Visit note: self-driving disinfection robot

The customer makes fogging equipment and sells it through dealers to hospitals, schools and offices. They want a robot that follows a mapped route after hours, spreads disinfectant as a fine fog and drives back to its dock. They expect to build 1,000 a year. Dealers do the repairs, with hand tools.

What it must do:
- Carry 16 L of disinfectant and fog at least 2 L an hour, released all round, 1.1 m or more above the floor.
- Run 4 hours on a charge from a 24 V supply, at an average draw of 150 W.
- Drive at 1 m/s. Pass a 700 mm doorway, and turn round in a passage of that width.
- Climb 8 degree ramps and cross 10 mm steps with a full load.
- Stand no taller than 1,400 mm, for dealers' vans, and weigh no more than 55 kg empty.
- Take a brief 90 N sideways knock 1,200 mm above the floor.
- See people, furniture and stairs in time. After an emergency stop from 1 m/s it must halt within 0.6 m. The stop control follows ISO 13850, 600 to 1,700 mm above the floor.

It works on level and ramped indoor floors that are often wet. The disinfectants attack brass, aluminium and plain steel. Staff clean the wetted parts weekly, and must reach them without draining the liquid.

It must fit the customer's existing dock: two contacts 48 mm apart, 51 mm above the floor, with an infrared beacon midway between them. The dock gives 29.4 V at 5 A.

The customer cuts and bends its own sheet metal and buys in plastic parts. It has no welders, and its deburring barrel doesn't take plates half a metre across.

---

**What a full load on a wet ramp asks for**

I allow 47 kg empty, so 63 kg full. On 8 degrees the slope pulls with 63 × 9.81 × sin 8° = 86 N, and rolling drag adds about 9 N. That 95 N sizes the drive. The tall shape sets the rest: 16 kg of liquid has to sit above the machinery, and fog has to leave higher still.

**Turning inside 700 mm**

A round base with its driven axle through the centre turns within its own outline. An axle 170 mm behind the centre would swing the front on a radius of 170 + 258 = 428 mm, and a half turn would take 428 + 258 = 686 of the 700 mm. So two wheels stand 372 mm apart on the centre line, steered by their difference in speed.

Each is a bought hub servo with a 140 mm tyre, rated at 5 N m. Together they push 2 × 5 / 0.07 = 143 N against the 95 N needed. A 100 mm gearmotor behind each wheel would run into the battery, whose tray is 170 mm wide.

**Keeping the tyres down**

Two wheels and one caster would need no suspension, but the load sits nearly over the axle and would tip backward. I use one caster in front and two behind. With five places on the floor, the drive wheels must move. At the foot of the ramp the front caster stands 166 × tan 8° = 23.3 mm up, which leaves the axle 23.3 × 193/359 = 12.5 mm short of the floor. The suspension droops 14 mm.

Each wheel's milled aluminium carrier slides in ball bushings on two 12 mm chromed C45 guides, which must also be induction hardened. A tyre load of 115 N acts 43 mm outboard of the guides. That is 4.9 N m, or about 62 N on each bushing over their 40 mm spacing. Four springs of 44 N and about 55 N of wheel-unit weight put 230 N on the tyres, so the ramp needs a grip of 95/230 = 0.41.

The rear casters are only 148 mm apart. An 8 mm anti-roll bar ties the carriers together, so the wider wheel track resists leaning.

**A slot to see through**

A lidar on top would look over chairs and sit in the fog. I put it in a 50 mm slot, 221 to 271 mm above the floor, between two steel plates. Two hollow posts at the rear and one 20 mm post just behind the lidar carry everything above.

The frame is three 5 mm laser-cut plates on screwed pillars and posts, as nobody there welds. The base plate and deck have their cut edges broken by hand, because the barrel can't take them.

A camera watches the floor 400 to 1,200 mm ahead of the axle. Six floor sensors cover reversing and turning, at 0.2 m/s. Ultrasonic rangers back up the lidar close to the shell, and a rubber safety edge stops the drives at a touch.

**Cold fog on 150 W**

Boiling off 2 L an hour would take 2 × 2.26 MJ / 3,600 s = 1.26 kW. Ultrasonic discs do it cold. Six of them, 18 W at most each, sit under a shallow polypropylene basin with about 40 mm of liquid over them. A 9 W blower sends air up a riser into the basin, and draws its own air in past the driver's heat sink.

**Feeding a basin from a tank that lifts off**

An upturned-bottle feed needs an airtight tank: one leak at the filler cap and the basin overflows. I use a float valve instead. Its spring shuts it with 0.5 N and the liquid's head adds about 0.2 N; the sinking float lifts with 1.3 N. When the tank comes off, the float no longer reaches the valve, so it stays shut and the tank needn't be drained.

The tank slides 10 mm forward on four keyholes after one lock screw is out. That opens the basin for cleaning. A standpipe 18 mm lower than the air riser takes any leak to the floor before it reaches the blower.

A full tank weighs about 19 kg and its smooth sides give no hold, so each side has a bought handle, for two people. The handles' screws pass the wall 710 mm above the floor, where the liquid stands at 692. Each handle takes 19 × 9.81 / 2 = 93 N, 36 mm out from the wall. A 144 mm stainless plate inside, bedded in sealant, spreads the pull: the 3 mm wall sees at most 6 × 3,350 / (144 × 3²) = 15.5 N/mm², and ABS yields at about 40. Handles and plates go on before the tank's floor is glued in.

**From basin to head height**

Fog rises through a chimney in the tank and a 68 mm PVC mast to four ABS arms. They rise 12 degrees, so condensate runs back. A 90 N knock on the middle of the hub, 1,216 mm up, bends the mast by 90 × 446 = 40 N m at the chimney's top. The weakest section is the upper O-ring groove, at 34,100 / 7,387 = 4.6 N/mm². Even three times that at the groove's corners is 14, and PVC yields at about 50.

The wetted pieces are plastics, rubber, glass and stainless steel. Fog also settles on the bare aluminium knob, hatch, heat sink and fogger floor, and on the nickelled brass contacts; these need a coating or another metal, still to be chosen and tested.

**Shells and other pieces at 1,000 a year**

That volume pays for injection moulds. The round shells split into front and rear halves and pull along the robot, so their screw wells need no slides; only the skirt's top edge does. Brackets are cut and bent. Hollow posts, heat sink, air duct and outlet arms are sawn from extrusions, mast and chimney from tube, and the foam gaskets are die cut.

**Stopping, leads and hoses**

The stop button stands on its own post behind the fogger, about 700 mm up, and stays wired when the tank is off. It cuts the drive supply and lays a resistor across the motors. Stopping in 0.5 m takes 1 m/s², or 63 N.

Cables climb inside the rear posts, and the motor leads have slack for the suspension. Each shell half and the fogger has a keyed connector. The overflow hose parts at a quick coupling behind a hatch.

**Building and servicing**

Casters, wheel units, battery and electronics go on the base plate first, then the top plate with the lidar, the deck and the drum. The blower and the disc driver go on the deck next. The fogger's lower box, wired on the bench, is set over them and plugged in through its hatch. Skirt, tank, lid and mast follow. Hand tools do for repairs: the battery comes out downward in its tray after four screws, and an unplugged wheel with its axle after two.

**Check against the brief**

- Doorway and turning: met at 516 mm across, to be checked again on the broader base.
- Height: met, 1,261 mm. Fog release: met, 1,229 mm at the arms' lower edge.
- Liquid: met; 16 L stands about 155 mm deep in the tank, 27 mm below the filler neck.
- Fog rate: to be tested.
- Running time: met at 150 W with a new pack, with 24 × 28 / 150 = 4.5 h. At full fog the fogger takes 134 W and the electronics 31 W. With at least 9 W for driving that is 174 W, which lasts 3.9 h, so constant full fog falls short. The brakes, held open by current, and the second camera will draw more. So the pack must grow to at least 4 × 174 / 24 = 29 Ah, plus their draw and a reserve for ageing.
- Speed: 137 rpm on a 140 mm tyre gives just 1.0 m/s; whether the servos hold it fully loaded is to be tested.
- 8 degree ramp: drive force met; grip on wet floors to be tested. At the crest the wheels want 12.5 mm of upward travel and reach their buffers after 10, and the battery tray clears by only about 2 mm. The buffers must be at least 2.5 mm shorter and the tray higher, by an amount to be worked out.
- 10 mm step: to be tested. The casters are rigid, so I expect it to need a run-up of 0.3 m/s.
- Empty mass: 47 kg by estimate, without the brakes, the broader base, the upper camera and the larger pack; to be weighed with them.
- Knock: met in the mast; the chimney and the bonded joints are to be tested. Missed in the robot's stability: a steady push of about 50 N lifts a caster of the full robot. Drive wheels and rear casters must stand wider apart sideways on a broader base, but no further apart fore and aft, or the battery tray would ground at the ramp's crest; how wide has to be worked out for the full and the empty robot, within the 700 mm passage, and then tested with the knock.
- Seeing people and furniture: partly met. Legs and chair columns show at 192 and 250 mm up, and low chair feet only to the camera, but no sensor is aimed higher, so overhanging table edges are missed, and must be kept off the mapped route. A second depth camera must watch ahead from the lidar's height up to the arms; its place has to be worked out, and its sight through the sinking fog is to be tested.
- Seeing stairs: the camera gives about 1 m of warning. A controlled stop takes 0.15 + 1/(2 × 143/63) = 0.37 m, on a floor with a grip of 0.62. To be tested.
- Emergency stop within 0.6 m: 0.5 m expected on level floor, to be tested. Missed on ramps: the shorted motors slow the full robot, but on 8 degrees it creeps on at an estimated 0.1 m/s. Each drive wheel needs a spring-applied brake with a hand release, which closes when its supply is cut; its torque has to be worked out. Halting within 0.6 m down the ramp takes 63/(2 × 0.6) + 86 − 9 = 130 N, a grip of 130/230 = 0.57 that a wet floor may not give, so the robot must go down slower, at a speed found by test. Button height: met, about 700 mm. It latches, and releasing it starts nothing; whether its circuit reaches performance level c, as ISO 13850 asks, has to be worked out.
- Dock: contact positions met, 48 mm apart and 51 mm up, with the beacon's receiver midway. The 29.4 V passes diodes, so how full the pack gets is to be measured. The rear sensor's rim stands 1 mm further back than the contacts, so the fit against the dock's face is to be tested; if the rim touches first, the contacts must stand further out.
- Cleaning without draining: partly met. The basin opens with the tank full, a lift of more than 16 kg, but the litre or so in the basin must be let out once the tank is off, and the tank's own inside can only be cleaned empty. Two people lift the tank, by a handle on each side. I ask the customer whether letting out that litre, and cleaning inside an empty tank, will do.

The same brakes must cure one more weakness: there is no holding brake. With the power off the robot rolls on a ramp, so until then it must be parked and docked on level floor.

The brakes, the wider stance, the upper camera, the larger pack, the shorter buffers, the higher tray, the guides' hardening and the protection of the bare aluminium and the contacts are not in the model that follows yet. They and the customer's answer on cleaning hold up its release.

design.py (build123d, millimetres) builds the pieces and their assembly, and ends with product, the parts list, where each made piece names the folder of its shop programs. Its other words: bodies: what moves as one, the first standing still; joins: how the copies of a body hold; joints: a tree, each at 0 in the pose drawn; stops: copies that meet at the end of a range; loops: pins that close a linkage; followers: pushed along until they touch; rolls: how it runs on the floor; springs: their two ends; cables: drawn only; order: each copy with the way it comes from, and how far; show: about six seconds of the product at work; along: threaded on before the wire is fixed; carries: the load of its use; yearly: how many are made in a year; spec: the ratings, loads, sizes and flows of such a product; drives: what moves each axis; tools: tool points with their payload. Part 1 of 5:

FILE: design.py
"""Autonomous disinfection spray robot: a differential-drive chassis that carries a 16 L ultrasonic fogger.
The front looks to -y, the wheel axle lies along x."""
import functools
import math

from build123d import *


UP = (Align.CENTER, Align.CENTER, Align.MIN)
DOWN = (Align.CENTER, Align.CENTER, Align.MAX)
SIDES = (1, -1)
CLEAR = {3: 3.4, 4: 4.5, 5: 5.5, 6: 6.6}  # ISO 273 medium clearance holes
PITCH = {3: 0.5, 4: 0.7, 5: 0.8, 6: 1.0}
RUN_OUT = 2  # pitches of core hole under a blind thread
SINK = 2.24  # head of an ISO 10642 screw, in diameters
WALL = 3  # of the large mouldings
INSIDE_R = WALL / 2  # of the inside corners where their walls meet
DRAFT = 0.55  # of walls that look upright or level
LEAN = math.tan(math.radians(DRAFT))
SHUT_OFF = 5  # degrees from the pull, where the steel of a mould shuts on steel
PLATE_T, BRACKET_T, SHEET_T = 5, 4, 2
EDGE_BREAK = 0.3  # on the cut edges of the base plate and the deck

# Frame
BASE_R, RIM_R, INNER_R = 250, 258, 246
PLATE_Z = 31
FLOOR = PLATE_Z + PLATE_T  # top of the base plate
EDGE_ARC, EDGE_ROUND, EDGE_FOOT = 179.6, 3, (5, 1.5)  # the rubber safety edge; its foot lies under the plate
EDGE_LEAD, EDGE_NOTCH = 50, (6, 22)  # degrees from the front to the notch for its lead
DOWEL_D, DOWEL_L, DOWEL_HOLE, DOWEL_DEEP, PILLAR_DOWEL = 3, 10, 3.1, 6, (6.5, 6.5)  # they clock the square pillars and the lugs
EYE_D, EYE_L, EYE_PITCH = 12, 35, 1  # M12 x 1 barrel of the floor sensors and the dock receiver
FLOOR_SENSORS = [(s * x, y) for x, y in ((104, -204), (190, -140), (154, 175)) for s in SIDES]  # they lead the front caster, the tyres and, in reverse, the rear casters
OVERFLOW_AT = (192, 125)
RESISTOR, RESISTOR_AT, RESISTOR_FOOT, RESISTOR_HOLES = (66, 48, 26), (-150, -106), 3.5, [(s * 17.5, s * 18.5) for s in SIDES]
PILLAR_W, PILLAR_H, PILLAR_X, PILLAR_Y = 20, 180, 210, 88
PILLARS = [(sx * PILLAR_X, sy * PILLAR_Y) for sx in SIDES for sy in SIDES]
FRONT_PILLAR_D, FRONT_PILLARS = 16, [(s * 100, -128) for s in SIDES]
TOP_R, TOP_Z = 215, FLOOR + PILLAR_H
TOP = TOP_Z + PLATE_T  # floor of the lidar slot
POST_H, POST_W, POST_R, POST_PORT, POST_WAY = 50, 45, 12, 14, 24
POSTS = [(s * 124, 118) for s in SIDES]
POST_PORTS = [(s * POST_PORT, s * POST_PORT) for s in SIDES]
POST_SCREWS = [(x + u, y + v) for x, y in POSTS for u, v in POST_PORTS]
FRONT_POST_D, FRONT_POST = 20, (0, -99)
DECK_Z = TOP + POST_H
DECK = DECK_Z + PLATE_T
CLIPS, CLIP_DROP = [(0, -60), (66, -90), (-34, -90), (118, -90), (-118, -90)], 13  # for the cables of the lidar and the floor sensors
SADDLE_Y, SADDLE_HOLES = 9, [(0, s * 12) for s in SIDES]  # two flush screws in the top plate hold a saddle for the lidar's cable
SADDLE = (14, 36, 9)
TOP_DRAIN, TOP_DRAIN_D = (-152, -76), 10  # drains the floor of the lidar slot
TOP_DRAIN_WALL, TOP_DRAIN_HOLE, TOP_DRAIN_Z = 1, TOP_DRAIN_D + 0.4, PLATE_Z - 2
DRUM_SEAL, DRUM_SQUEEZE = (5, 6), 1.3  # a foam strip on the top plate, which the edge of the drum's flange squeezes
THREAD_DEPTH, PILLAR_THREAD = 15, 12.5  # in posts, guides and carriers; in the square pillars

# Lidar
LIDAR_Y, LIDAR_W, LIDAR_FLANGE, LIDAR_BODY, LIDAR_DEEP, LIDAR_NECK = -150, 60, 3, 50, 20, 8
LIDAR_HOLES = [(sx * 24, sy * 24) for sx in SIDES for sy in SIDES]
LIDAR_RING_D, LIDAR_RING_BORE, LIDAR_RING_T = 62, 49.4, 1.5  # it stays 1.6 under the spinning head

# Depth camera: from under the front skirt it looks through the lidar slot at the floor, 400 to 1200 ahead of the axle
CAMERA, CAMERA_TILT, CAMERA_Y = (18, 90, 20), 35, -190
CAMERA_FOOT, CAMERA_LEG, CAMERA_UP, CAMERA_BRACKET_W, CAMERA_NOTCH = 16, 25, 16, 70, (124, 10)
CAMERA_HOLES, CAMERA_FEET = [(0, s * 22.5) for s in SIDES], [(-9, s * 22.5) for s in SIDES]
CAMERA_LINE = [(-CAMERA_FOOT, SHEET_T / 2), (0, SHEET_T / 2), (CAMERA_LEG * math.sin(math.radians(CAMERA_TILT)), SHEET_T / 2 + CAMERA_LEG * math.cos(math.radians(CAMERA_TILT)))]
CAMERA_SEAT = Pos(0, 0, SHEET_T / 2) * Rot(0, 90 + CAMERA_TILT, 0) * Pos(-CAMERA_UP, 0, SHEET_T / 2)

# Drive wheels and suspension
TYRE_D, TYRE_W, WHEEL_X = 140, 33, 186
AXLE_Z = TYRE_D / 2
AXLE_D, AXLE_FLATS, AXLE_BORE, AXLE_END = 15, 12, 7.5, -62  # the hub servo's axle
RIM_D, ROTOR_BORE, STATOR_D, STACK, SLOTS = 116, 108, 99, 22, 24
BACK_IRON_D, BACK_IRON_T = 113, 4  # the steel ring behind the magnets is cast into the hub
TOOTH_R, TOOTH, YOKE_D, YOKE_BORE = 40, (16, 6), 66, 58
BUMP, DROOP = 10, 14  # the foot of an 8 degree ramp asks for 12.5 of droop
GUIDE_X, GUIDE_Y, GUIDE_D, GUIDE_FOOT_D = 143, 50, 12, 20
GUIDE_HOLE, GUIDE_SPIGOT, GUIDE_WASHER = 10, (9.96, 4.5), (17, 6.4, 3)  # the base plate's reamed holes locate the guides
GUIDE_FIT, AXLE_SLOT = GUIDE_D - 0.03, AXLE_D + 0.2  # the guide as ground: with its chrome it is 12 g6, for LM12UU bushings
GUIDES = [(sx * GUIDE_X, sy * GUIDE_Y) for sx in SIDES for sy in SIDES]
CARRIER_W, CARRIER_L, CARRIER_H, NIP = 30, 130, 60, 0.2  # the cap nips the axle's flats by NIP
CARRIER_Z = AXLE_Z - AXLE_FLATS / 2 + NIP
CAP_SCREW_Y, CAP, BRIDGE = 16, (CARRIER_W, 50, 10), (25, 2 * GUIDE_Y + 24, 8)  # both of flat bar
BUSH_D, BUSH_L, BUSH_NOSE, CIRCLIP_D, CIRCLIP_T = 21, 30, 4.8, 26, 1.2  # linear ball bushing LM12UU, with a circlip as its shoulder
STOP_D, STOP_BORE, STOP_T, BUFFER_H, SEAT_T = 22, 11.6, 4, 40, 2.5
GUIDE_FOOT = CARRIER_Z - BUSH_NOSE - DROOP - STOP_T - FLOOR
SPRING_Z = CARRIER_Z + CARRIER_H + BUSH_NOSE + SEAT_T
BRIDGE_Z = CARRIER_Z + CARRIER_H + BUMP + BUFFER_H
GUIDE_H = BRIDGE_Z - FLOOR
# The springs put half of the dry weight on the tyres and leave half to the casters; a second seat washer adds 3 N to a spring
SPRING_D, SPRING_WIRE, SPRING_COILS, SPRING_FREE = 20, 1.6, 9, 80  # 1.2 N/mm, 44 N as fitted, 28 N at full droop
SPRING_L = BRIDGE_Z - SPRING_Z
BAR_D, BAR_BEND, BAR_ARM_X, BAR_Y, BAR_Z = 8, 14, 112.5, 66, 90  # the anti-roll bar
BAR_LINE = [(-GUIDE_X, 0), (-BAR_ARM_X, 0), (-BAR_ARM_X, BAR_Y)]
BAR_LINE += [(-x, y) for x, y in reversed(BAR_LINE)]
BAR_BUSH_D, BAR_BUSH_L, BAR_HOLE_DEEP = 10, 12, 15.3  # flanged plain bush 8 x 10 x 12; the holes' flat floors keep the bar from sliding
FORK, FORK_SLOT, FORK_PILOT = (25, 20, 68), (BAR_D + 0.2, 9.5), (3.3, 16)
FORKS, FORK_HOLES = [(s * 55, BAR_Y + 5) for s in SIDES], [(s * 6.5, 0) for s in SIDES]

# Casters
CASTER_D, CASTER_W, CASTER_BODY, CASTER_H, TRAIL, CASTER_WAY = 63, 48, 24, 80, 20, 118
REAR_CASTER_X, REAR_CASTER_Y = 74, 173  # as far back as they can swivel within the drum, against tipping with a full tank
CASTERS = [(0, -186), *[(s * REAR_CASTER_X, REAR_CASTER_Y) for s in SIDES]]
CASTER_MOUTH = 70  # the rear casters' openings run out at the base plate's edge, where the drum covers them
HAT_SPAN, HAT_END, HAT_W, HAT_STEM_HOLE = 63, 90, 50, 12.5
HAT_HOLES = [(sx * 80, sy * 14) for sx in SIDES for sy in SIDES]
HAT_LINE = [(-HAT_END, BRACKET_T / 2), (-HAT_SPAN, BRACKET_T / 2), (-HAT_SPAN, CASTER_H - FLOOR + BRACKET_T / 2)]
HAT_LINE += [(-x, z) for x, z in reversed(HAT_LINE)]
REAR_HAT_W, REAR_HAT_Y, REAR_HAT_NOTCH_H, REAR_HAT_NOTCH_R = 80, 149, 25, 15  # one bracket spans both rear casters
REAR_HAT_LINE = [(x + math.copysign(REAR_CASTER_X, x), z) for x, z in HAT_LINE]
REAR_HAT_HOLES = [(x + math.copysign(REAR_CASTER_X, x), y - (REAR_HAT_W - HAT_W) / 2) for x, y in HAT_HOLES]

# Battery bay
TRAY_W, TRAY_L, TRAY_Y, TRAY_Z, TRAY_END = 170, 163, -27, 15, 107
TRAY_SIDE = (TRAY_W - SHEET_T) / 2
TRAY_LINE = [(-TRAY_END, -SHEET_T / 2), (-TRAY_SIDE, -SHEET_T / 2), (-TRAY_SIDE, TRAY_Z - PLATE_Z + SHEET_T / 2)]
TRAY_LINE += [(-x, z) for x, z in reversed(TRAY_LINE)]
LIP_Y, LIP_TOP = TRAY_L / 2 + 1.5 * SHEET_T, PLATE_T + 3  # the tray's end lips rise through the well
LIP_LINE = [(-LIP_Y, LIP_TOP), (-LIP_Y, TRAY_LINE[2][1]), (LIP_Y, TRAY_LINE[2][1]), (LIP_Y, LIP_TOP)]
GUARD_HOLES, TRAY_HOLES = ([(sx * 98, sy * y) for sx in SIDES for sy in SIDES] for y in (45, 70))
BATTERY, BATTERY_PLUG_AT, BATTERY_PLUG = (160, 166, 130), (-50, 73), (18, 10, 12)  # the pack's XT60 stands on its top
BATTERY_TOP = TRAY_Z + SHEET_T + BATTERY[2]
PAD, PAD_T, PAD_GAP, GUARD_L = (80, 100), 6, 4, 120
GUARD_TOP = BATTERY_TOP + PAD_GAP + SHEET_T
GUARD_LINE = [(-TRAY_END, SHEET_T / 2), (-TRAY_SIDE, SHEET_T / 2), (-TRAY_SIDE, GUARD_TOP - FLOOR - SHEET_T / 2)]
GUARD_LINE += [(-x, z) for x, z in reversed(GUARD_LINE)]
ROUTER, ROUTER_HOLES, ROUTER_POST = (100, 70, 25), [(s * 56, 0) for s in SIDES], 5
ROUTER_Z = GUARD_TOP - SHEET_T + ROUTER_POST

# Shelves and boards
SPACERS = [(s * x, y) for s in SIDES for x, y in ((150, 82), (134, 195))]
SPACER_LOW, SPACER_HIGH, SHELF_Y, STANDOFF_L, BOARD_T = 70, 45, 140, 10, 1.6
SHELF_1 = FLOOR + SPACER_LOW
SHELF_2 = SHELF_1 + SHEET_T + SPACER_HIGH
BOARD_Z = SHELF_1 + STANDOFF_L
CLINCH_HOLE, SPACER_STUD = 4.2, 6  # for M3 self-clinching standoffs; of the M4 spacers
POWER_BOARD, POWER_X = (150, 100), -45
CONTROL_BOARD, CONTROL_X = (80, 100), 80
FOG_BOARD, BOARD_EDGE = (150, 100), 5
POWER_PLUGS = {"battery": (-52, -41), "brake": (-33, -42), "right motor": (-16, -42), "fogger": (4, -42), "left motor": (24, -42), "switch": (-66, 14), "dock": (-52, 42), "stop": (-12, 43),
               **{f"light {k}": (-7 + 10 * k, 43) for k in (1, 2, 3, 4)}, "computer": (46, 43), "router": (57, 43), "link": (68, 6)}
FLOOR_PLUGS = [(8, -44), (-8, -44), (22, -44), (-22, -44), (8, 44), (-8, 44)]
CONTROL_PLUGS = {"link": (-33, 6), "right motor": (-16, -33), "left motor": (1, -33), "edge": (15, -33), "front rangers": (33, -15),
                 "fogger": (33, 5), "computer": (-18, 33), "dock": (2, 33), "rear ranger": (20, 33), **{f"floor {k}": place for k, place in enumerate(FLOOR_PLUGS, 1)}}
FOG_PLUGS = {"supply": (58, 30), "control": (68, 8), "knob": (68, -20), "blower": (-68, 2), "level 1": (68, -5), "level 2": (68, 20.5),
             **{f"disc {k}": place for k, place in enumerate([(26, 42), (-8, 42), (-42, 42), (-42, -42), (-8, -42), (26, -42)], 1)}}
COMPUTER, COMPUTER_HOLES = (150, 100, 42), [(sx * 82, sy * 35) for sx in SIDES for sy in SIDES]

# Keyed connectors between the chassis and what comes off it
HARNESS_W, LIGHT_PLUG_W, CONNECTOR_T, CONNECTOR_H, PLUG_NOSE, PLUG_H, CONNECTOR_EAR = 20, 8, 13, 28, 10, 14, 5
DRUM_SOCKETS, FOGGER_SOCKET, LIGHT_SOCKETS = [(150, -125), (-190, 112)], (80, 122), [(-222, -s * 30) for s in SIDES]
BOX_SOCKET, BOX_PLUG_W, BOX_SOCKET_POST = (44, 122), 34, 5  # behind the hatch: the one plug of the discs, the level switches and the knob
COUPLING_OFF, COUPLING_D, COUPLING_H, COUPLING_NOSE, COUPLING_GRIP, BULKHEAD_L = (3.5, -1.5), 16, 14, 8, 9, 12  # parts the overflow hose over the left post
COUPLING_AT = (POSTS[0][0] + COUPLING_OFF[0], POSTS[0][1] + COUPLING_OFF[1])
COUPLING_UP, COUPLING_REACH, COUPLING_BRACKET_W, COUPLING_FEET = 42, 20, 28, [(-12, s * 7) for s in SIDES]
COUPLING_LINE = [(-20, SHEET_T / 2), (0, SHEET_T / 2), (0, COUPLING_UP - SHEET_T / 2), (COUPLING_REACH + COUPLING_BRACKET_W / 2, COUPLING_UP - SHEET_T / 2)]

# Dock contacts and switches at the rear
BLOCK, BLOCK_Y, BLOCK_SCREW_X = (80, 20, 30), 230, 34
CONTACT_X, CONTACT_UP, CONTACT_D, CONTACT_HEAD, CONTACT_STEM, CONTACT_HOLE = 24, 15, 16, 12, 32, 6.2
CONTACT_NUT, TERMINAL_T, TERMINAL_L, RECEIVER_FACE = 5.2, 0.8, 19, 248
SWITCH_X, SWITCH_UP, SWITCH_FACE, SWITCH_CUP, SWITCH_NECK = -114, 150, 200, 50, (28, 10)
SWITCH_W, SWITCH_DROP, SWITCH_FOOT = 46, FLOOR + SWITCH_UP - SHELF_2 - SHEET_T, 16  # it stands on the upper shelf
SWITCH_HOLES = [(s * 15, SWITCH_NECK[1] + SWITCH_W + SWITCH_FOOT / 2) for s in SIDES]  # across, and back from the face
SWITCH_STUDS, SWITCH_STUD_IN, SWITCH_BOOT = (-14, 8), 42, 10
STOP_POST, STOP_POST_H, STOP_LEAD_HOLE, STOP_LEAD_UP = (0, 213), 350, 10, 14  # brings the stop button to 700 above the floor (ISO 13850: 600 to 1700)
STATION_W, STATION_H, STATION_WAY, STATION_HOLES, STOP_STROKE = 70, 50, 16, [(s * 28, 0) for s in SIDES], 4
STATION_Z = DECK + STOP_POST_H + BRACKET_T

# Drum: heights above the base plate
DRUM_H, FLANGE_R, LOW_LIGHT, RIM_GAP = 190.5, 206, 42, 0.4
SENSOR_UP, SENSOR_HOLE, SENSOR_RIM_D, SENSOR_RIM, SENSOR_SEAT = 156, 40.4, 51, 3, 245.5
SENSOR_FACE, SENSOR_ANGLES = BASE_R + 0.3, (0, 90, -90, 180)  # the rear one
BEZEL_ROOM = 0.6  # between a bezel and its rim, for the vestige of the bezel's gate
SEAT_CLEAR, SEAT_LEAD = 0.9, 1.5  # the rear half slides in between a side sensor's bezel and washer
BEZEL_D, BEZEL_T, BEZEL_FLOOR, RANGER_D, RANGER_L = 45, 2.5, -1, 18, 26
BEZEL_PILOT = SENSOR_FACE - SENSOR_SEAT - 0.1  # the washer nips the shell by 0.1, then seats square on the pilot
GRILLE_W, GRILLE_H, GRILLE_T, GRILLE_UP = 121, 19, 0.8, (69, 92, 115)
GRILLE_HOLE, GRILLE_PITCH, GRILLE_COUNT = 2, (3.2, 2.8), (35, 5)
SPEAKER_X, SPEAKER_FACE = 68, 226
SIDE_SCREWS_UP, LUG_UP = (77, 161), 19
LUG, LUG_THREAD, LUG_OFF, LUG_DOWEL = (20, 12, 28), 10, -4, -9  # its middle and its dowel lie inboard of its screws
FRONT_LUGS = [(s * x, y) for s in SIDES for x, y in ((68, 228), (162, 174))]  # across, and out to the lug's face
REAR_LUGS = [(s * 180, 156) for s in SIDES]
LUGS = [(x, -y + LUG[1] / 2) for x, y in FRONT_LUGS] + [(-x, y - LUG[1] / 2) for x, y in REAR_LUGS]
WELL_D = 8.2  # of the wells in which the shell screws lie
LEAD_NOTCH = 14  # how far the notch for a strip's leads runs in from the seam
LIGHT_H, DIFFUSER_T, DIFFUSER_R, DIFFUSER_ARC, STRIP_R = 10, 3, 247.5, 179.8, 245.8

# Skirt: heights above its lower edge
SKIRT_Z, HIGH_LIGHT, BAND_H, SKIRT_H, SKIRT_HALF, SKIRT_WALL = 270, 48, 58, 158, 175.5, 3.4
CORNER_ARC = (42, 48)  # where the box's chamfer runs out on the band
DIP_W, DIP_UP, DIP_R, DIP_FACE = 252, 128, 30, 172.4
SKIRT_SCREW_X, SKIRT_SCREW_UP, SKIRT_SCREW_Y, STAY_W = 190, 106, 100, 14
STAY_HOLE = SKIRT_Z + SKIRT_SCREW_UP - DECK
STAY_LINE = [(-SKIRT_SCREW_Y + BRACKET_T / 2, STAY_HOLE + STAY_W / 2), (-SKIRT_SCREW_Y + BRACKET_T / 2, BRACKET_T / 2)]
STAY_LINE += [(-x, z) for x, z in reversed(STAY_LINE)]
STAY_SCREW = 75
POST_NOTCH_W, POST_NOTCH_UP = POST_W + 4, 70  # for the stop post

# Fogger box
BOX_Z, SEAM_Z, LID_Z = DECK + SHEET_T, 525, 737
BOX_HALF, BOX_CHAMFER, TOP_ROUND = 173, 12, 30
BOX_H, TANK_H = SEAM_Z - BOX_Z, LID_Z - SEAM_Z
SEAM_HALF = BOX_HALF - BOX_H * LEAN
PLATEAU, EAR_T = 4, 5
REBATE_WALL = 1.8  # what the rebate for its floor leaves of the tank's wall
FLOOR_PLAY, GLUE_CHANNEL = 0.45, 1  # round the tank's floor, for the scatter of two large mouldings; round its rim, for the adhesive
FLOOR_OPENING, FLOOR_CORNER = ((95, 72), (104.5, 109)), 27  # of the fogger's floor: for socket and coupling; how far its open corner clears the right post
EARS = [(sx * 80, sy * 183) for sx in SIDES for sy in SIDES]
EAR_HOLE = 6  # for M5: the moulded ears scatter by 0.9 over their diagonal
KNOB_Z, KNOB_D, KNOB_GRIP, KNOB_H, KNOB_GAP = 469, 36, 30, 19, 0.7
PANEL, PANEL_R, PANEL_T = (134, 89), 7, 1
POT_BUSH, POT_SHAFT, POT_FLAT, POT_TURN, POT_LUG = 8, 6, 4.5, 270, (-9, 0)  # 6 mm D shaft
KNOB_FLANGE, KNOB_EDGE, POINTER, POINTER_W, POINTER_DEEP = 6, 1.2, (4, 12), 1, 0.4
KNOB_BORE, KNOB_RECESS, KNOB_SCREW_UP = (6.1, 15), (14, 2.5), 10.5  # diameter and depth of each
WINDOW, WINDOW_Z = (18, 121), 633
HANDLE, HANDLE_X, HANDLE_REACH, HANDLE_Z = (12, 22), 60, 36, 710  # the tank's handles; their screws pass the wall above the liquid
HANDLE_LINE = [(-HANDLE_X, 0), (-HANDLE_X, HANDLE_REACH), (HANDLE_X, HANDLE_REACH), (HANDLE_X, 0)]
HANDLE_HOLES, HANDLE_PLATE = [(s * HANDLE_X, 0) for s in SIDES], (144, 22)
HANDLE_SEAT = -WALL - SHEET_T - 0.01  # of the screws' heads, on the plate inside
LID, LID_R = (276, 264), 10
LID_SCREWS = [(sx * 130, sy * 124) for sx in SIDES for sy in SIDES] + [(s * 131, 0) for s in SIDES] + [(0, s * 125) for s in SIDES]
LEDGE_W, LID_GAP, LID_STOP_D, MOUTH_R = 14, 2, 7, 25  # the lid squeezes its gasket to LID_GAP, and seats on the screws' bosses
HATCH, HATCH_X, HATCH_Z, HATCH_RIM, HATCH_PAD = (100, 90), 88, 347, 12, 2  # behind the rear skirt
HATCH_SCREWS = [(sx * (HATCH[0] + HATCH_RIM) / 2, sy * (HATCH[1] - HATCH_RIM) / 2) for sx in SIDES for sy in SIDES]
FILLER, FILLER_D, FILLER_H = (75, 70), 60, 16
CAP_BEAD, CAP_BEAD_Z, CAP_TAB, CAP_WALL = 0.35, -3, (32, 2.6), 2
DRAIN_X, DRAIN_Y, DRAIN_Z, DRAIN_HOLE, NOTCH = 66, -72, 440, 12.4, (20, 14)
HOSE_D, BARB_D, BARB_L, BARB_BORE, HOSE_CLIP_W = 11, 9, 16, 5.5, 6  # for hose 8 x 11

# Inside the fogger
TANK_FLOOR = 8.5  # underside of the tank's floor above the seam
RIM_INSIDE_R = (WALL - GLUE_CHANNEL) / 2  # where the floor meets its thinner rim
FLOOR_RIB, FLOOR_RIB_END, CHIMNEY_SOCKET = (2.1, 20), 155, 21
DOME_D, DOME_H, CURTAIN_ARC, CURTAIN_DROP = 140, 40, (112, 58), 23.5  # the dome gives the fountains room; its curtain screens the riser
TANK_SCREWS = [(sx * 140, sy * 140) for sx in SIDES for sy in SIDES]
SLIDE, STUD_D, STUD_WASHER, RAMP = 10, 8.6, (15, 5.3, 1.2), 1.2  # with its lock screw out, the tank slides forward and lifts off its keyholes
STUD_END = PLATEAU - WALL - RAMP
LOCK_X, LOCK_Z, TONGUE, TONGUE_RIB = 45, 516, (12, 5), 6
TONGUE_Y = SEAM_HALF - WALL - TONGUE[1] / 2
TONGUE_CORE, TONGUE_CORE_AT = (9, 2.2), (LOCK_X, TONGUE_Y + 0.1)  # cores out the tongue's root
BASIN, BASIN_R, BASIN_DEEP, BASIN_WALL, BASIN_FLANGE = (216, 176), 12, 81.5, 2.5, 12
BASIN_Z = SEAM_Z + PLATEAU
BOX_GATES = [Rot(0, 0, 90 * k) * Pos(BASIN[k % 2] / 2, 0) for k in range(4)]  # the lower box is gated round the basin's opening
GATE_POCKET, GATE_POCKET_DEEP = (5, 8), 0.8  # under the basin's flange, for the vestiges of those gates
GASKET_T = 3  # squeezed to 2
DISCS, DISC_RING, DISC_D, DISC_T, DISC_SEAL = 6, 50, 26, 6, 1.5
CLAMP_R, CLAMP_RING = 22, 18  # each disc has its own clamp, screwed to its own collar
CLAMP_Z = BASIN_Z - BASIN_DEEP - DISC_SEAL - DISC_T - SHEET_T
LOW_LEVEL, HIGH_LEVEL = (85, -45), (0, -67)  # the low switch stands opposite the float, where a slope drains the basin first
PEDESTAL_D, PEDESTAL_H = 27, 22
RISER, RISER_H = (-80, 56), 72
STANDPIPE_D, STANDPIPE_H = 13, 54  # the overflow's lip: 17 over the level at which the valve is shut, 18 under the riser's
BAFFLE_D, BAFFLE_DROP, BAFFLE_SCREWS = 104, 16, [(0, s * 42) for s in SIDES]
# A spring shuts the tank's valve, so that the tank lifts off full. The float hangs in the basin; as it sinks, its weight opens the valve with 1.3 N against 0.7
VALVE_X, PIVOT_Y = -87, -54  # the float holds the level beside the riser, so that no slope floods the blower
ARM_W, ARM_TOP, ARM_BELOW, CREST, TAIL = 14, 5, 4, 10, 24
FLOAT, FLOAT_OFF, FLOAT_WALL, FLOAT_CAP_T = (30, 56, 43), 58, 3, 2
FLOAT_PAD_W = ARM_W + 6.2  # at the foot of the wall that the mould's core forms under the arm
PIN_D, PIN_L, PIN_HOLE, PIN_SLOT = 3, 28, 2.9, 3.3
CRADLE_X, CRADLE_T, CRADLE_UP, CRADLE_BACK = 8.3, 2.9, 4, 7  # two ribs of the basin, in whose slots the float's pin lies
KEEPER_X, KEEPER_L, KEEPER_UP = 12, 32, 2.2  # two ribs of the tank's floor, which keep the pin down and guard the valve's stem
VALVE, VALVE_SEAT_R, VALVE_SEAT_H, VALVE_PORT, VALVE_PORTS = (VALVE_X, PIVOT_Y - CREST - 0.5), 6.4, 0.8, 2.2, [(s * 4.5, 0) for s in SIDES]
STEM_D, STEM_L, STEM_HOLE, STEM_BOSS, STEM_GROOVE, STEM_CLIP_T = 4, 22, 4.3, (6.6, 3), (3.2, 1.5), 0.6
VALVE_PAD_D, VALVE_PAD_HOLE, VALVE_PAD_T, VALVE_BITE = 15, 3.4, 3, 0.1
STRAINER_D, STRAINER_H, STRAINER_SEAT, STRAINER_GAP = 23, 18, 5, 8
STEM_SHUT = SEAM_Z + TANK_FLOOR + WALL + VALVE_SEAT_H - VALVE_BITE + VALVE_PAD_T - STEM_L  # height of its tip
PIVOT_Z = STEM_SHUT - ARM_TOP
FLOAT_REACH, FLOAT_DEEP = FLOAT_OFF + FLOAT[1] / 2, FLOAT[2] - ARM_TOP + FLOAT_CAP_T
FLOAT_DROP = math.degrees(math.asin((PIVOT_Z - BASIN_Z + BASIN_DEEP - BASIN_WALL) / math.hypot(FLOAT_REACH, FLOAT_DEEP)) - math.atan2(FLOAT_DEEP, FLOAT_REACH))
TAIL_FALL = FLOAT_DROP + 2  # the stem slides up the tail as the tank is pushed home
VALVE_LIFT = CREST * math.sin(math.radians(FLOAT_DROP)) + ARM_TOP * (math.cos(math.radians(FLOAT_DROP)) - 1)
VALVE_SPRING_D, VALVE_SPRING_WIRE, VALVE_SPRING_COILS, VALVE_SPRING_FREE = 5.8, 0.35, 10, 16  # 0.08 N/mm, 0.5 N shut, 0.7 N open
VALVE_SPRING_Z = STEM_SHUT + VALVE_LIFT + STEM_GROOVE[1] + STEM_CLIP_T
VALVE_SPRING_L = SEAM_Z + TANK_FLOOR - STEM_BOSS[1] - VALVE_SPRING_Z
SINK_AT, SINK_H, SINK_BASE, SINK_LEG, FINS, FIN_T, THERMAL_T = (35, 10), 28, 5, 10, 7, 2.5, 0.5
SINK_THREAD, FIN_GAP = 8, (FOG_BOARD[1] - 2 * SINK_LEG - FINS * FIN_T) / (FINS + 1)
MIDDLE_SCREWS = [(x, s * (FIN_GAP + FIN_T) / 2) for x, s in zip((-25, 9), SIDES)]  # between the transistors, and between two fins
FOG_BOARD_Z = BOX_Z + SINK_H + THERMAL_T
COVER_LAP, COVER_T, COVER_POST = 8, 1.5, 35
COVER_Z = FOG_BOARD_Z + BOARD_T + COVER_POST
BLOWER_D, BLOWER_T, BLOWER_Y, BLOWER_Z, BLOWER_NECK = 76, 30, 37, 322, 42
BLOWER_EARS = [(-30, 30), (30, -30)]
BLOWER_FACE = RISER[0] - BLOWER_T / 2
BLOWER_LINE = [(-24, SHEET_T / 2), (-SHEET_T / 2, SHEET_T / 2), (-SHEET_T / 2, BLOWER_Z - BOX_Z + BLOWER_D / 2)]
BLOWER_FEET = [(-15, s * 25) for s in SIDES]
DUCT_Z = BLOWER_Z + BLOWER_NECK
DUCT_SEAL_T, DUCT_SQUEEZE, DUCT_PLAY = 8, 2.5, 2.5  # the duct butts on foam, and may stand DUCT_PLAY off the riser each way
DUCT_SEAT, DUCT_SEAT_H = DUCT_PLAY + 3, 4  # a rim under the basin grips the foam
DUCT_L = BASIN_Z - BASIN_DEEP - DUCT_SEAL_T + DUCT_SQUEEZE - DUCT_Z

# Mast and head
COLLAR_D, COLLAR_RIM, COLLAR_TOP_D, COLLAR_H = 116, 13, 81, 37
COLLAR_BELOW, COLLAR_SLEEVE, COLLAR_RING, COLLAR_LIP = 4, 80.6, 48, 2.7
GLAND_D, GLAND_W, GLAND_WALL, CHIMNEY_CORD = 81, 4.8, 2.2, 3.55  # in the lid, for an O-ring 74 x 3.55
MAST_D, MAST_WALL, SOCKET_D, SOCKET_H = 68, 4, 68.2, 20
CHIMNEY_D, CHIMNEY_WALL, MAST_BORE, MAST_IN = 75, 5.5, 68.5, 100  # the chimney takes a push on the mast down to the tank's floor
GUSSET_L = (DOME_D - CHIMNEY_D) / 2 - 2 * WALL  # round the chimney's socket; they end short of the dome's round edge
PIPE_CHAMFER = 0.8  # on the ends of mast and chimney; it clears the round corner of the head's socket
SEAL_CORD, GROOVE_D, GROOVE_W, MAST_SEALS = 2, 65, 2.8, (7, 85)  # for O-rings 65 x 2, squeezed 12% and fitted with silicone grease
HEAD_Z, HUB_D, HUB_H, HUB_CONE = 1185, 96, 52, 5
CHIMNEY_Z, CHIMNEY_TOP = SEAM_Z + TANK_FLOOR + DOME_H + WALL, LID_Z + COLLAR_H - 4
MAST_Z = CHIMNEY_TOP - MAST_IN
MAST_L, CHIMNEY_L = HEAD_Z + SOCKET_H - MAST_Z, CHIMNEY_TOP - CHIMNEY_Z
PORT_BLUNT = (27, 39)  # beyond this the rim of a port would run out to a knife edge
OUTLET, OUTLET_WALL, OUTLET_L, OUTLET_RISE, OUTLET_OFF, OUTLET_UP, STUB_L = (42, 32), 2, 96, 12, 24, 20, 73
SPIGOT_L, PORT, PORT_UP = 12, (37.6, 21.6), 27.5
JOINT_GROOVE = (1.2, 0.8)  # width and depth of the line between a stub and its arm
SADDLE_END = 18  # a stub's outer wall ends blunt
OUTLETS = [Rot(0, 0, a) * Pos(0, OUTLET_OFF, OUTLET_UP) * Rot(0, 90 - OUTLET_RISE, 0) * Rot(0, 0, 90) for a in (0, 90, 180, 270)]


def corners(size, edge=BOARD_EDGE):
    return [(sx * (size[0] / 2 - edge), sy * (size[1] / 2 - edge)) for sx in SIDES for sy in SIDES]


def moved(points, x, y):
    return [(x + u, y + v) for u, v in points]


def ring(radius, count, start=0):
    return [(radius * math.cos(a), radius * math.sin(a)) for k in range(count) for a in [math.radians(start + 360 * k / count)]]


BOARD_POSTS = moved(corners(POWER_BOARD), POWER_X, 0) + moved(corners(CONTROL_BOARD), CONTROL_X, 0)
SINK_SCREWS = moved(corners(FOG_BOARD), *SINK_AT)
STAY_SCREWS = [(sx * SKIRT_SCREW_X, sy * STAY_SCREW) for sx in SIDES for sy in SIDES]
HAT_SCREWS = moved(HAT_HOLES, *CASTERS[0]) + moved(REAR_HAT_HOLES, 0, REAR_HAT_Y)
GUARD_SCREWS, TRAY_SCREWS = moved(GUARD_HOLES, 0, TRAY_Y), moved(TRAY_HOLES, 0, TRAY_Y)
BLOCK_SCREWS = [(s * BLOCK_SCREW_X, BLOCK_Y) for s in SIDES]
DOWELS = moved(PILLARS, *PILLAR_DOWEL) + [(x + LUG_DOWEL * math.copysign(1, x), y) for x, y in LUGS]
FORK_SCREWS = [p for fork in FORKS for p in moved(FORK_HOLES, *fork)]
RESISTOR_SCREWS, STOP_POST_SCREWS = moved(RESISTOR_HOLES, *RESISTOR_AT), moved(POST_PORTS, *STOP_POST)
SWITCH_SCREWS = [(SWITCH_X + u, SWITCH_FACE - v) for u, v in SWITCH_HOLES]
DRUM_SOCKET_SCREWS, FOGGER_SOCKET_SCREWS = ([(x + s * (HARNESS_W / 2 + CONNECTOR_EAR), y) for x, y in places for s in SIDES] for places in (DRUM_SOCKETS, [FOGGER_SOCKET]))
DECK_SOCKET_SCREWS = FOGGER_SOCKET_SCREWS + [(x, y + s * (LIGHT_PLUG_W / 2 + CONNECTOR_EAR)) for x, y in LIGHT_SOCKETS for s in SIDES]
BOX_SOCKET_SCREWS = moved([(0, s * (BOX_PLUG_W / 2 + CONNECTOR_EAR)) for s in SIDES], *BOX_SOCKET)
CAMERA_SCREWS = [(v, CAMERA_Y - u) for u, v in CAMERA_FEET]
COUPLING_SCREWS = [(COUPLING_AT[0] - v, COUPLING_AT[1] - COUPLING_REACH + u) for u, v in COUPLING_FEET]
SADDLE_SCREWS = moved(SADDLE_HOLES, 0, SADDLE_Y)
DISC_PLACES = [Rot(0, 0, 360 * k / DISCS) * Pos(DISC_RING, 0) for k in range(DISCS)]


# ---------------------------------------------------------------- shared features

def turned(profile, arc=360):
    """A solid of revolution about z from (radius, z) points, where a third number rounds that corner; a part of a turn is centred on -y."""
    with BuildPart() as body:
        with BuildSketch(Plane.XZ.rotated((0, 0, -90 - arc / 2)) if arc < 360 else Plane.XZ):
            with BuildLine():
                Polyline(*[p[:2] for p in profile], close=True)
            make_face()
            for r, z, corner in (p for p in profile if len(p) == 3):
                fillet(vertices().sort_by_distance((r, z, 0))[0], corner)
        revolve(axis=Axis.Z, revolution_arc=arc)
    return body.part


def tapped(d, depth=THREAD_DEPTH):
    """A blind tapped hole down from z = 0: thread at its major diameter, core hole and drill point."""
    core, deep = (d - PITCH[d]) / 2, depth + RUN_OUT * PITCH[d]
    return turned([(0, 0), (d / 2 + 0.3, 0), (d / 2, -0.3), (d / 2, -depth), (core, -depth), (core, -deep), (0, -deep - 0.6 * core)])


def drilled(d, depth):
    """A blind hole down from z = 0, with its drill point."""
    return turned([(0, 0), (d / 2, 0), (d / 2, -depth), (0, -depth - 0.3 * d)])


def sunk(d, through):
    """A countersunk clearance hole down from z = 0."""
    return turned([(0, 0), (SINK * d / 2, 0), (CLEAR[d] / 2, (CLEAR[d] - SINK * d) / 2), (CLEAR[d] / 2, -through), (0, -through)])


def bent_section(line, t, plane=Plane.XZ):
    """The section of a bent strip from its middle line; every bend has an inside radius of t."""
    points = [Vector(*p) for p in line]
    ways = [(b - a).normalized() for a, b in zip(points, points[1:])]
    left = [Vector(-w.Y, w.X) * (t / 2) for w in ways]
    out = [left[0], *((a + b) / (1 + u.dot(v)) for a, b, u, v in zip(left, left[1:], ways, ways[1:])), left[-1]]
    with BuildSketch() as section:
        with BuildLine():
            Polyline(*[p + o for p, o in zip(points, out)], *[p - o for p, o in zip(points, out)][::-1], close=True)
        make_face()
        for p, o, a, b in zip(points[1:], out[1:], ways, ways[1:]):
            inside = o * math.copysign(1, a.cross(b).Z)
            fillet(section.vertices().sort_by_distance(p + inside)[0], t)
            fillet(section.vertices().sort_by_distance(p - inside)[0], 2 * t)
    return plane * section.sketch


def drafted(size, radius, z0, z1, angle=1.0, at=(0, 0)):
    """A block with round corners that has the given size at z0 and narrows toward z1."""
    with BuildPart() as block:
        with BuildSketch(Plane.XY.offset(z0)):
            with Locations(at):
                RectangleRounded(*size, radius)
        extrude(amount=z1 - z0, taper=angle)
    return block.part


def peg(d, z0, z1, angle=1.0):
    """A round boss or core pin of diameter d at z0 that narrows toward z1."""
    return turned([(0, z0), (d / 2, z0), (d / 2 - abs(z1 - z0) * math.tan(math.radians(angle)), z1), (0, z1)])


def grown(size, by):
    return (size[0] + 2 * by, size[1] + 2 * by)


def facing(x, y, z, way):
    """A place whose z looks along way."""
    return Location(Plane((x, y, z), x_dir=(0, 1, 0) if abs(way[0]) > 0.9 else (1, 0, 0), z_dir=way))


def front(x, out, up):
    """A place on a shell half, looking forward."""
    return facing(x, -out, up, (0, -1, 0))


def on_wall(z, base=0):
    """A place on the leaning front wall of the fogger box, z above the floor, in a piece that starts at base."""
    return Pos(0, -BOX_HALF + (z - BOX_Z) * LEAN, z - base) * Rot(90 - DRAFT, 0, 0)


# ---------------------------------------------------------------- frame

BASE_TAPS = {5: HAT_SCREWS + GUARD_SCREWS + TRAY_SCREWS, 4: SPACERS + BLOCK_SCREWS + RESISTOR_SCREWS, 3: DRUM_SOCKET_SCREWS}
BASE_PORTS = FLOOR_SENSORS + [OVERFLOW_AT]  # tapped M12 x 1
BASE_REAMED = {GUIDE_HOLE: GUIDES, DOWEL_D: DOWELS}
BASE_SINKS = {6: PILLARS + FRONT_PILLARS, 5: LUGS}


def make_base_plate():
    """Its front half comes out flush with the drum, and carries the safety edge."""
    with BuildPart() as plate:
        with BuildSketch():
            Circle(BASE_R)
            split(bisect_by=Plane.XZ.offset(0.5))
            Circle(INNER_R)
            fillet([v for v in vertices() if abs(v.X) > INNER_R + 1], 2)
            with Locations(Rot(0, 0, EDGE_LEAD) * Pos(0, -BASE_R)):  # for the safety edge's lead
                SlotOverall(2 * EDGE_NOTCH[1], EDGE_NOTCH[0], rotation=90, mode=Mode.SUBTRACT)
            with Locations(*[(s * WHEEL_X, 0) for s in SIDES]):  # wheel wells
                RectangleRounded(TYRE_W + 19, TYRE_D + 6, 6, mode=Mode.SUBTRACT)
            with Locations(*[(s * (GUIDE_X + 3), 0) for s in SIDES]):  # a wheel comes out downward, with its axle and cap
                RectangleRounded(CARRIER_W + 20, CAP[1] + 6, 6, mode=Mode.SUBTRACT)
            with Locations(*CASTERS):  # room for the casters to swivel
                Circle(CASTER_WAY / 2, mode=Mode.SUBTRACT)
            with Locations(*[Pos(x, y) * Rot(0, 0, math.degrees(math.atan2(y, x))) for x, y in CASTERS[1:]]):
                Rectangle(CASTER_WAY, CASTER_MOUTH, align=(Align.MIN, Align.CENTER), mode=Mode.SUBTRACT)
            fillet([v for v in vertices() if v.Y > REAR_CASTER_Y + TRAIL], 3)
            with Locations((0, TRAY_Y)):  # battery well
                RectangleRounded(TRAY_W + 4, 2 * LIP_Y + SHEET_T + 1, 2.5, mode=Mode.SUBTRACT)
            for d, places in (*BASE_TAPS.items(), *BASE_REAMED.items(), (EYE_D, BASE_PORTS), (CLEAR[4], FORK_SCREWS), (TOP_DRAIN_HOLE, [TOP_DRAIN])):
                with Locations(*places):
                    Circle(d / 2, mode=Mode.SUBTRACT)
        extrude(amount=PLATE_T)
        for d, places in BASE_SINKS.items():
            with Locations(*places), Locations(Rot(180, 0, 0)):
                add(sunk(d, PLATE_T), mode=Mode.SUBTRACT)
    return plate.part


TOP_SINKS = {6: PILLARS + FRONT_PILLARS, 5: SADDLE_SCREWS}


def make_top_plate():
    """A tray within the drum's seal: its posts and screws are bedded in sealant, and it has a drain."""
    with BuildPart() as plate:
        with BuildSketch():
            Circle(TOP_R)
            RectangleRounded(2 * PILLAR_X + 26, 2 * PILLAR_Y + 26, 13)  # ears under the drum's flange
            fillet([v for v in vertices() if abs(math.hypot(v.X, v.Y) - TOP_R) < 0.01], 10)
            with Locations((0, LIDAR_Y)):
                Circle(LIDAR_BODY / 2 + 0.5, mode=Mode.SUBTRACT)
                with Locations(*LIDAR_HOLES):
                    Circle(3 / 2, mode=Mode.SUBTRACT)
            for d, places in ((POST_WAY, POSTS), (CLEAR[5], POST_SCREWS), (CLEAR[6], [FRONT_POST])):  # under the posts
                with Locations(*places):
                    Circle(d / 2, mode=Mode.SUBTRACT)
            with Locations(TOP_DRAIN):
                Circle(TOP_DRAIN_HOLE / 2, mode=Mode.SUBTRACT)
        extrude(amount=PLATE_T)
        for d, places in TOP_SINKS.items():
            with Locations(*[(x, y, PLATE_T) for x, y in places]):
                add(sunk(d, PLATE_T), mode=Mode.SUBTRACT)
    return plate.part


def make_drain_pipe():
    """Takes what runs on to the top plate down through the drum, and out under the base plate."""
    return washer(TOP_DRAIN_D, TOP_DRAIN_D - 2 * TOP_DRAIN_WALL, TOP - TOP_DRAIN_Z)


def make_lidar_ring():
    """Stuck on the top plate, it grips the lidar's body and keeps drips out of the drum."""
    return washer(LIDAR_RING_D, LIDAR_RING_BORE, LIDAR_RING_T)


DECK_TAPS = {5: EARS + STAY_SCREWS, 4: CAMERA_SCREWS + COUPLING_SCREWS, 3: DECK_SOCKET_SCREWS}


def make_deck():
    with BuildPart() as deck:
        with BuildSketch():
            Circle(INNER_R)
            with Locations((-2, 15)):  # the fogger's air inlet
                RectangleRounded(236, 128, 10, mode=Mode.SUBTRACT)
            with Locations((0, CAMERA_Y - CAMERA_NOTCH[1])):  # the depth camera looks out here
                RectangleRounded(CAMERA_NOTCH[0], INNER_R, 6, align=(Align.CENTER, Align.MAX), mode=Mode.SUBTRACT)
            for d, places in ((POST_WAY, POSTS), (CLEAR[5], POST_SCREWS + STOP_POST_SCREWS), (CLEAR[6], [FRONT_POST]), *DECK_TAPS.items()):
                with Locations(*places):
                    Circle(d / 2, mode=Mode.SUBTRACT)
        extrude(amount=PLATE_T)
    return deck.part


def make_camera_bracket():
    with BuildPart() as bracket:
        extrude(bent_section(CAMERA_LINE, SHEET_T), amount=CAMERA_BRACKET_W / 2, both=True)
        ends = bracket.edges().filter_by(GeomType.LINE).filter_by(lambda e: abs(e.length - SHEET_T) < 0.01).group_by(Axis.X)
        fillet(ends[0] + ends[-1], 4)
        with Locations(*[Pos(x, y, SHEET_T) for x, y in CAMERA_FEET]):
            Hole(CLEAR[4] / 2, SHEET_T)
        with Locations(CAMERA_SEAT), Locations(*CAMERA_HOLES):
            Hole(CLEAR[3] / 2, SHEET_T)
    return bracket.part


def make_coupling_bracket():
    """Holds the socket of the overflow's coupling over the left post, behind the hatch."""
    with BuildPart() as bracket:
        extrude(bent_section(COUPLING_LINE, SHEET_T), amount=COUPLING_BRACKET_W / 2, both=True)
        ends = bracket.edges().filter_by(Axis.Z).group_by(Axis.X)
        fillet(ends[0] + ends[-1], 4)
        with Locations(*COUPLING_FEET):
            Hole(CLEAR[4] / 2)
        with Locations((COUPLING_REACH, 0)):
            Hole(DRAIN_HOLE / 2)
    return bracket.part

def make_pillar():
    """Carries the top plate, and takes the side screws of a drum half."""
    with BuildPart() as pillar:
        Box(PILLAR_W, PILLAR_W, PILLAR_H, align=UP)
        with Locations(Pos(0, 0, PILLAR_H), Rot(180, 0, 0)):
            add(tapped(6, PILLAR_THREAD), mode=Mode.SUBTRACT)
        with Locations(*[front(0, PILLAR_W / 2, up) for up in SIDE_SCREWS_UP]):
            Hole(4 / 2, PILLAR_W)
        with Locations(Pos(PILLAR_DOWEL) * Rot(180, 0, 0)):
            add(drilled(DOWEL_HOLE, DOWEL_DEEP), mode=Mode.SUBTRACT)
    return pillar.part


def round_post(d, height):
    with BuildPart() as post:
        Cylinder(d / 2, height, align=UP)
        chamfer(post.edges().filter_by(GeomType.CIRCLE), 0.5)
        with Locations(Pos(0, 0, height), Rot(180, 0, 0)):
            add(tapped(6), mode=Mode.SUBTRACT)
    return post.part


def make_front_pillar():
    return round_post(FRONT_PILLAR_D, PILLAR_H)


def make_front_post():
    """Stands in the lidar's blind sector."""
    return round_post(FRONT_POST_D, POST_H)


def post_section():
    with BuildSketch() as way:
        RectangleRounded(POST_W - 2 * WALL, POST_W - 2 * WALL, POST_R - WALL)
        with Locations(*[(x * 1.5, y * 1.5) for x, y in POST_PORTS]):
            RectangleRounded(25, 25, 5, mode=Mode.SUBTRACT)
        fillet([v for v in way.vertices() if abs(max(abs(v.X), abs(v.Y)) - POST_W / 2 + WALL) < 0.01 and v.X * v.Y > 0], 2)
    with BuildSketch() as section:
        RectangleRounded(POST_W, POST_W, POST_R)
        add(way.sketch, mode=Mode.SUBTRACT)
        with Locations(*POST_PORTS):
            Circle((5 - PITCH[5]) / 2, mode=Mode.SUBTRACT)
    return section.sketch


def hollow_post(height):
    """A hollow extrusion with two screw ports: the cables rise through it."""
    with BuildPart() as post:
        extrude(post_section(), amount=height)
        with Locations(*POST_PORTS), Locations((0, 0, height), Rot(180, 0, 0)):
            Cylinder(5 / 2, THREAD_DEPTH, align=DOWN, mode=Mode.SUBTRACT)
    return post.part


def make_rear_post():
    return hollow_post(POST_H)


def make_stop_post():
    """Stands on the deck behind the fogger, so that the stop button stays wired when tank or fogger are off."""
    with BuildPart() as post:
        add(hollow_post(STOP_POST_H))
        with Locations(facing(-POST_W / 2, 0, STOP_LEAD_UP, (-1, 0, 0))):
            Hole(STOP_LEAD_HOLE / 2, WALL + 1)
    return post.part


def make_stop_plate():
    with BuildPart() as plate:
        with BuildSketch():
            RectangleRounded(STATION_W, STATION_W, 8)
            Circle(STATION_WAY / 2, mode=Mode.SUBTRACT)
            with Locations(*STATION_HOLES):
                Circle(CLEAR[4] / 2, mode=Mode.SUBTRACT)
        extrude(amount=BRACKET_T)
        with Locations(*[(x, y, BRACKET_T) for x, y in POST_PORTS]):
            add(sunk(5, BRACKET_T), mode=Mode.SUBTRACT)
    return plate.part


def make_shell_lug():
    with BuildPart() as lug:
        with Locations((LUG_OFF, 0)):
            Box(*LUG, align=UP)
        with Locations(Rot(180, 0, 0)):
            add(tapped(5, LUG_THREAD), mode=Mode.SUBTRACT)
        with Locations(Pos(LUG_DOWEL, 0) * Rot(180, 0, 0)):
            add(drilled(DOWEL_HOLE, DOWEL_DEEP), mode=Mode.SUBTRACT)
        with Locations(front(0, LUG[1] / 2, LUG_UP)):
            Hole(4 / 2, LUG[1])
    return lug.part


def make_caster_bracket():
    with BuildPart() as bracket:
        extrude(bent_section(HAT_LINE, BRACKET_T), amount=HAT_W / 2, both=True)
        fillet([e for e in bracket.edges().filter_by(Axis.Z) if abs(e.center().X) > HAT_END - 0.1], 4)
        Hole(HAT_STEM_HOLE / 2)
        with Locations(*HAT_HOLES):
            Hole(CLEAR[5] / 2)
    return bracket.part


def make_rear_caster_bracket():
    """Its feet are cut back at the rear, where the floor sensors stand."""
    with BuildPart() as bracket:
        extrude(bent_section(REAR_HAT_LINE, BRACKET_T), amount=REAR_HAT_W / 2, both=True)
        with BuildSketch(Plane.YZ):
            with Locations((REAR_HAT_W / 2, 0)):
                RectangleRounded(2 * (REAR_HAT_W - HAT_W), 2 * REAR_HAT_NOTCH_H, REAR_HAT_NOTCH_R)
        extrude(amount=BASE_R, both=True, mode=Mode.SUBTRACT)
        ends = bracket.edges().filter_by(Axis.Z).group_by(Axis.X)
        fillet(ends[0] + ends[-1] + bracket.edges().filter_by(Axis.X).group_by(Axis.Y)[-1].group_by(Axis.Z)[0], 4)
        with Locations(*moved(CASTERS[1:], 0, -REAR_HAT_Y)):
            Hole(HAT_STEM_HOLE / 2)
        with Locations(*REAR_HAT_HOLES):
            Hole(CLEAR[5] / 2)
    return bracket.part


def battery_strap(line, length, holes):
    with BuildPart() as strap:
        extrude(bent_section(line, SHEET_T), amount=length / 2, both=True)
        fillet([e for e in strap.edges().filter_by(Axis.Z) if abs(e.center().X) > TRAY_END - 0.1], 4)
        with Locations(*holes):
            Hole(CLEAR[5] / 2)
    return strap.part


def tray_channel():
    """Four of its holes clear the tips of the guard's screws."""
    return battery_strap(TRAY_LINE, TRAY_L, TRAY_HOLES + GUARD_HOLES)


def make_battery_tray():
    """Hangs under the base plate, so that the battery comes out downward. Its lips guard the pack's ends, and lean on the well's edges when struck."""
    with BuildPart() as tray:
        add(tray_channel())
        extrude(bent_section(LIP_LINE, SHEET_T, Plane.YZ), amount=BATTERY[0] / 2, both=True)
    return tray.part


def make_battery_guard():
    with BuildPart() as guard:
        add(battery_strap(GUARD_LINE, GUARD_L, GUARD_HOLES))
        with Locations(*ROUTER_HOLES):
            Hole(CLINCH_HOLE / 2)
    return guard.part


def make_battery_pad():
    with BuildPart() as pad:
        with BuildSketch():
            RectangleRounded(*PAD, 5)
        extrude(amount=PAD_T)
    return pad.part


def shelf(holes, d):
    with BuildPart() as plate:
        with BuildSketch():
            with BuildLine():
                Polyline(*moved([SPACERS[k] for k in (0, 1, 3, 2)], 0, -SHELF_Y), close=True)
            make_face()
            offset(amount=8)
            with Locations(*moved(SPACERS, 0, -SHELF_Y)):
                Circle(CLEAR[4] / 2, mode=Mode.SUBTRACT)
            with Locations(*holes):
                Circle(d / 2, mode=Mode.SUBTRACT)
        extrude(amount=SHEET_T)
    return plate.part


def make_lower_shelf():
    return shelf(BOARD_POSTS, CLINCH_HOLE)


def make_upper_shelf():
    return shelf(COMPUTER_HOLES + moved(SWITCH_SCREWS, 0, -SHELF_Y), CLEAR[4])


def bare_board(size, more_holes=()):
    with BuildPart() as board:
        with BuildSketch():
            RectangleRounded(*size, 3)
            with Locations(*corners(size), *more_holes):
                Circle(3.2 / 2, mode=Mode.SUBTRACT)
        extrude(amount=BOARD_T)
    return board.part


def make_power_board():
    return bare_board(POWER_BOARD)


def make_controller_board():
    return bare_board(CONTROL_BOARD)


def make_fog_board():
    return bare_board(FOG_BOARD, MIDDLE_SCREWS)


def make_contact_block():
    with BuildPart() as block:
        Box(*BLOCK, align=UP)
        with Locations(*[(s * BLOCK_SCREW_X, 0) for s in SIDES]):
            Hole(CLEAR[4] / 2)
        with Locations(*[front(s * CONTACT_X, 0, CONTACT_UP) for s in SIDES]):
            Hole(CONTACT_HOLE / 2)
        with Locations(front(0, 0, CONTACT_UP)):  # tapped for the dock receiver
            Hole(EYE_D / 2)
    return block.part


def make_charge_contact():
    with BuildPart() as contact:
        Cylinder(CONTACT_D / 2, CONTACT_HEAD, align=UP)
        chamfer(contact.edges().sort_by(Axis.Z)[-1], 2)
        Cylinder(6 / 2, CONTACT_STEM, align=DOWN)
        chamfer(contact.edges().sort_by(Axis.Z)[0], 0.7)
    return contact.part


# ---------------------------------------------------------------- suspension

def make_guide():
    spigot, below = GUIDE_SPIGOT
    with BuildPart() as guide:
        Cylinder(GUIDE_FOOT_D / 2, GUIDE_FOOT, align=UP)
        Cylinder(GUIDE_FIT / 2, GUIDE_H, align=UP)
        Cylinder(spigot / 2, below, align=DOWN)
        rims = guide.edges().filter_by(GeomType.CIRCLE).group_by(Axis.Z)
        chamfer(rims[0] + rims[-1], 0.8)
        with Locations(Pos(0, 0, GUIDE_H), Pos(0, 0, -below) * Rot(180, 0, 0)):
            add(tapped(6), mode=Mode.SUBTRACT)
    return guide.part


def washer(outside, bore, t):
    with BuildPart() as disc:
        Cylinder(outside / 2, t, align=UP)
        Hole(bore / 2)
    return disc.part


def make_stop_washer():
    return washer(STOP_D, STOP_BORE, STOP_T)


def make_carrier():
    """Slides on two guides; the axle lies in the slot underneath, on one of its flats."""
    with BuildPart() as carrier:
        Box(CARRIER_W, CARRIER_L, CARRIER_H, align=UP)
        Box(CARRIER_W, AXLE_SLOT, AXLE_FLATS - NIP, align=UP, mode=Mode.SUBTRACT)
        with Locations(*[(0, s * GUIDE_Y) for s in SIDES]):
            Hole(BUSH_D / 2)  # H7, for the bushes
        with Locations(facing(-CARRIER_W / 2, 0, BAR_Z - CARRIER_Z, (-1, 0, 0))):  # for the anti-roll bar's bush
            Hole(BAR_BUSH_D / 2, BAR_HOLE_DEEP)
        chamfer([e for e in carrier.edges().filter_by(GeomType.CIRCLE) if e.arc_center.X < 0.1], 0.5)
        with Locations(*[Pos(0, s * CAP_SCREW_Y) * Rot(180, 0, 0) for s in SIDES]):
            add(tapped(6), mode=Mode.SUBTRACT)
    return carrier.part


def make_anti_roll_bar():
    """Ties the two carriers together, so that the tall robot stands on its wide track and not on the casters' narrow triangle."""
    with BuildPart() as bar:
        with BuildLine() as line:
            FilletPolyline(*BAR_LINE, radius=BAR_BEND)
        with BuildSketch(Plane.YZ.offset(BAR_LINE[0][0])):
            Circle(BAR_D / 2)
        sweep(path=line.line)
        chamfer([e for end in bar.faces().filter_by(GeomType.PLANE) for e in end.edges()], 0.5)
    return bar.part


def make_bar_fork():
    """The anti-roll bar turns in its slot, and draws a little forward as the wheels rise or fall."""
    with BuildPart() as fork:
        Box(*FORK, align=UP)
        with Locations(front(0, FORK[1] / 2, BAR_Z - FLOOR)):
            Box(FORK[0], *FORK_SLOT, align=DOWN, mode=Mode.SUBTRACT)
        with Locations(*FORK_HOLES), Locations(Rot(180, 0, 0)):
            add(drilled(*FORK_PILOT), mode=Mode.SUBTRACT)
    return fork.part


def make_axle_cap():
    with BuildPart() as cap:
        Box(*CAP, align=UP)
        with Locations(*[(0, s * CAP_SCREW_Y) for s in SIDES]):
            Hole(CLEAR[6] / 2)
    return cap.part


def make_spring():
    return washer(SPRING_D, SPRING_D - 2 * SPRING_WIRE, SPRING_L)


def make_bridge():
    with BuildPart() as bridge:
        Box(*BRIDGE, align=UP)
        Hole(6 / 2)
        with Locations(*[(0, s * GUIDE_Y) for s in SIDES]):
            Hole(CLEAR[6] / 2)
    return bridge.part


# ---------------------------------------------------------------- drum and skirt: front and rear halves, drawn along y

def band_profile(depth, bottom, light):
    """(radius, z) up a shell's round wall, past the groove of its light ring; depth 0 is the outside, 1 the inside."""
    r = BASE_R - depth * WALL
    if depth:
        floor = STRIP_R - 2.6 * depth
        return [(r, bottom), (r, light - 10, *[INSIDE_R] * (depth == 1)), (floor, light - 4.5), (floor, light + 4.5), (r - 0.4 * depth, light + 10)]
    groove = [(r, -5.6), (DIFFUSER_R, -5.2), (DIFFUSER_R, -3.2), (STRIP_R, -2.9)]
    edge = [(r - WALL - 1, bottom + 0.3), (r - WALL / 2, bottom), (r, bottom + 0.18)]
    return edge + [(u, light + v) for u, v in groove + [(u, -v) for u, v in reversed(groove)]]
